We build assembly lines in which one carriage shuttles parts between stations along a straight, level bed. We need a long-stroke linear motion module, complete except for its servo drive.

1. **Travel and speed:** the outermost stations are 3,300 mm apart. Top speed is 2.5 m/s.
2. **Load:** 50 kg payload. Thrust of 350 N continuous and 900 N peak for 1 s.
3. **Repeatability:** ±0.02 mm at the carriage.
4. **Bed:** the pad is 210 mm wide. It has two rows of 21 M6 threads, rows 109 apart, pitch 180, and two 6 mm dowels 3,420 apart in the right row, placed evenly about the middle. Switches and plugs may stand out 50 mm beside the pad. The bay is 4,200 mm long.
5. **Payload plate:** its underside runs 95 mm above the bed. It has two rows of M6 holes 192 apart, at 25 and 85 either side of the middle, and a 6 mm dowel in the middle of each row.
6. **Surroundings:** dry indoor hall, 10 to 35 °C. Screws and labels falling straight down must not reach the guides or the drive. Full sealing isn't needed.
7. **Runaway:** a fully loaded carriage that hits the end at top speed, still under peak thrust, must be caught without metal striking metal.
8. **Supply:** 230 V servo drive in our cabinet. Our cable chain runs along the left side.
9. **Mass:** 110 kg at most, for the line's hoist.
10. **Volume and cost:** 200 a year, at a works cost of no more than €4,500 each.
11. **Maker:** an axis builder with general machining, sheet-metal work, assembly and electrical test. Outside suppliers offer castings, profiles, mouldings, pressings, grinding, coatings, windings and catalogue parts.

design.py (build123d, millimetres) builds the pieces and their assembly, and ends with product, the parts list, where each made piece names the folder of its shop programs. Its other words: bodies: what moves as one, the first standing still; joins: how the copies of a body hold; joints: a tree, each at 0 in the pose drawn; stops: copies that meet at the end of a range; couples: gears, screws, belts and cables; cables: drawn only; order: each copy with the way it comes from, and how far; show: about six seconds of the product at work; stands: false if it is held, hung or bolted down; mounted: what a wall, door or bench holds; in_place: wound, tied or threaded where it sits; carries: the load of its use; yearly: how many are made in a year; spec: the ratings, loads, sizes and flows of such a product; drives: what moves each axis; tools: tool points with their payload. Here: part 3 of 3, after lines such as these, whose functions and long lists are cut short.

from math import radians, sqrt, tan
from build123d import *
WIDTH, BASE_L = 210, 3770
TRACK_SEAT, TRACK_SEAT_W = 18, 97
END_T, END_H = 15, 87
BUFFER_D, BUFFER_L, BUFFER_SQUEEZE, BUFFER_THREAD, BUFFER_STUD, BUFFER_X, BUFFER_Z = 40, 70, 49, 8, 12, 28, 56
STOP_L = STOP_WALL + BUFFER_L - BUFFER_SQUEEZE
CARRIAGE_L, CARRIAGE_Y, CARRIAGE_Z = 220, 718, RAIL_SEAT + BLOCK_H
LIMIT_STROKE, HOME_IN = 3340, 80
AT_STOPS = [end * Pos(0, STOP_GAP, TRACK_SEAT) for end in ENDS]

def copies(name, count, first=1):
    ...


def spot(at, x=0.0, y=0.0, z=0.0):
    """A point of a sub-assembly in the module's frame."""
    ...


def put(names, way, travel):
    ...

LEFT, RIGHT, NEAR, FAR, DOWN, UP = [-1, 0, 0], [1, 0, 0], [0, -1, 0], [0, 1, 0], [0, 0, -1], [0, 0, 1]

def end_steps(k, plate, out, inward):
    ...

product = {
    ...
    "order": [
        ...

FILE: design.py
        *[put(nut, NEAR, 380) for nut in copies("Slot nut", 6)[::-1]], *[put(nut, FAR, 120) for nut in copies("Slot nut", 2, 7)],
        put(copies("Sensor plate", 3), RIGHT, 20), put(copies("Sensor plate screw", 6), RIGHT, 20),
        put(copies("Slot sensor", 3), RIGHT, 20), put(copies("Sensor screw", 6), RIGHT, 30),
        put("Connector bracket-1", RIGHT, 30), put(copies("Connector bracket screw", 2), RIGHT, 40),
        put("Switch connector-1", FAR, 30), put("Connector nut-1", NEAR, 30), put("Slot strip-1", RIGHT, 40),
        put("Base earth lock washer-1", RIGHT, 40), put("Base earth screw-1", RIGHT, 40),
        put("Switch flag-1", RIGHT, 40), put(copies("Flag screw", 2), RIGHT, 40),
        {"group": "far end", "steps": [{"put": ["Far end plate-1"]}, put(copies("Pivot screw", 2), NEAR, 20)]},
        *end_steps(1, "End plate-1", NEAR, FAR), *end_steps(2, "@far end", FAR, NEAR),
        # The draw screws are only started here, and turned home once both strips are on
        put("Tension yoke-1", UP, 70), put(copies("Disc spring stack", 2), FAR, 20), put(copies("Draw screw", 2), FAR, 40),
        put("Cover-1", UP, 30), put("Cover clamp-1", UP, 20), put(copies("Cover screw", 5), UP, 30), put("Cover guard-1", UP, 20), put(copies("Guard screw", 2), UP, 30),
        put("Hot surface sign-1", LEFT, 20), put("Hot surface sign-2", RIGHT, 20),
        put(["Feedback plug-1", "Motor plug-1", "Encoder plug-1"], UP, 20),
    ],
    "show": [{"move": {"travel": place - CARRIAGE_Y}, "seconds": seconds} for place, seconds in (
        (HOME_IN - LIMIT_STROKE / 2, 1.6), (-1100, 0.6), (-600, 0.6), (-100, 0.6), (LIMIT_STROKE / 2, 1.4), (CARRIAGE_Y, 1.0))],
    "carries": [{"on": ["Carriage-1"], "newtons": 500}],
    "stands": False,
    "mounted": ["Base-1"],
    "spec": {
        "size": [None, BASE_L + 2 * END_T, None],
        "grams": 95000,
        "volts": 230,
        "loads": [{"on": "Carriage-1", "newtons": 4100, "way": DOWN},  # the payload, and 3.6 kN allowed for the magnets, which pull with 2
                  {"on": "Stop block-1", "newtons": 14000, "way": NEAR, "at": spot(AT_STOPS[0], 0, STOP_L, BUFFER_Z - TRACK_SEAT)}],  # a runaway
    },
}
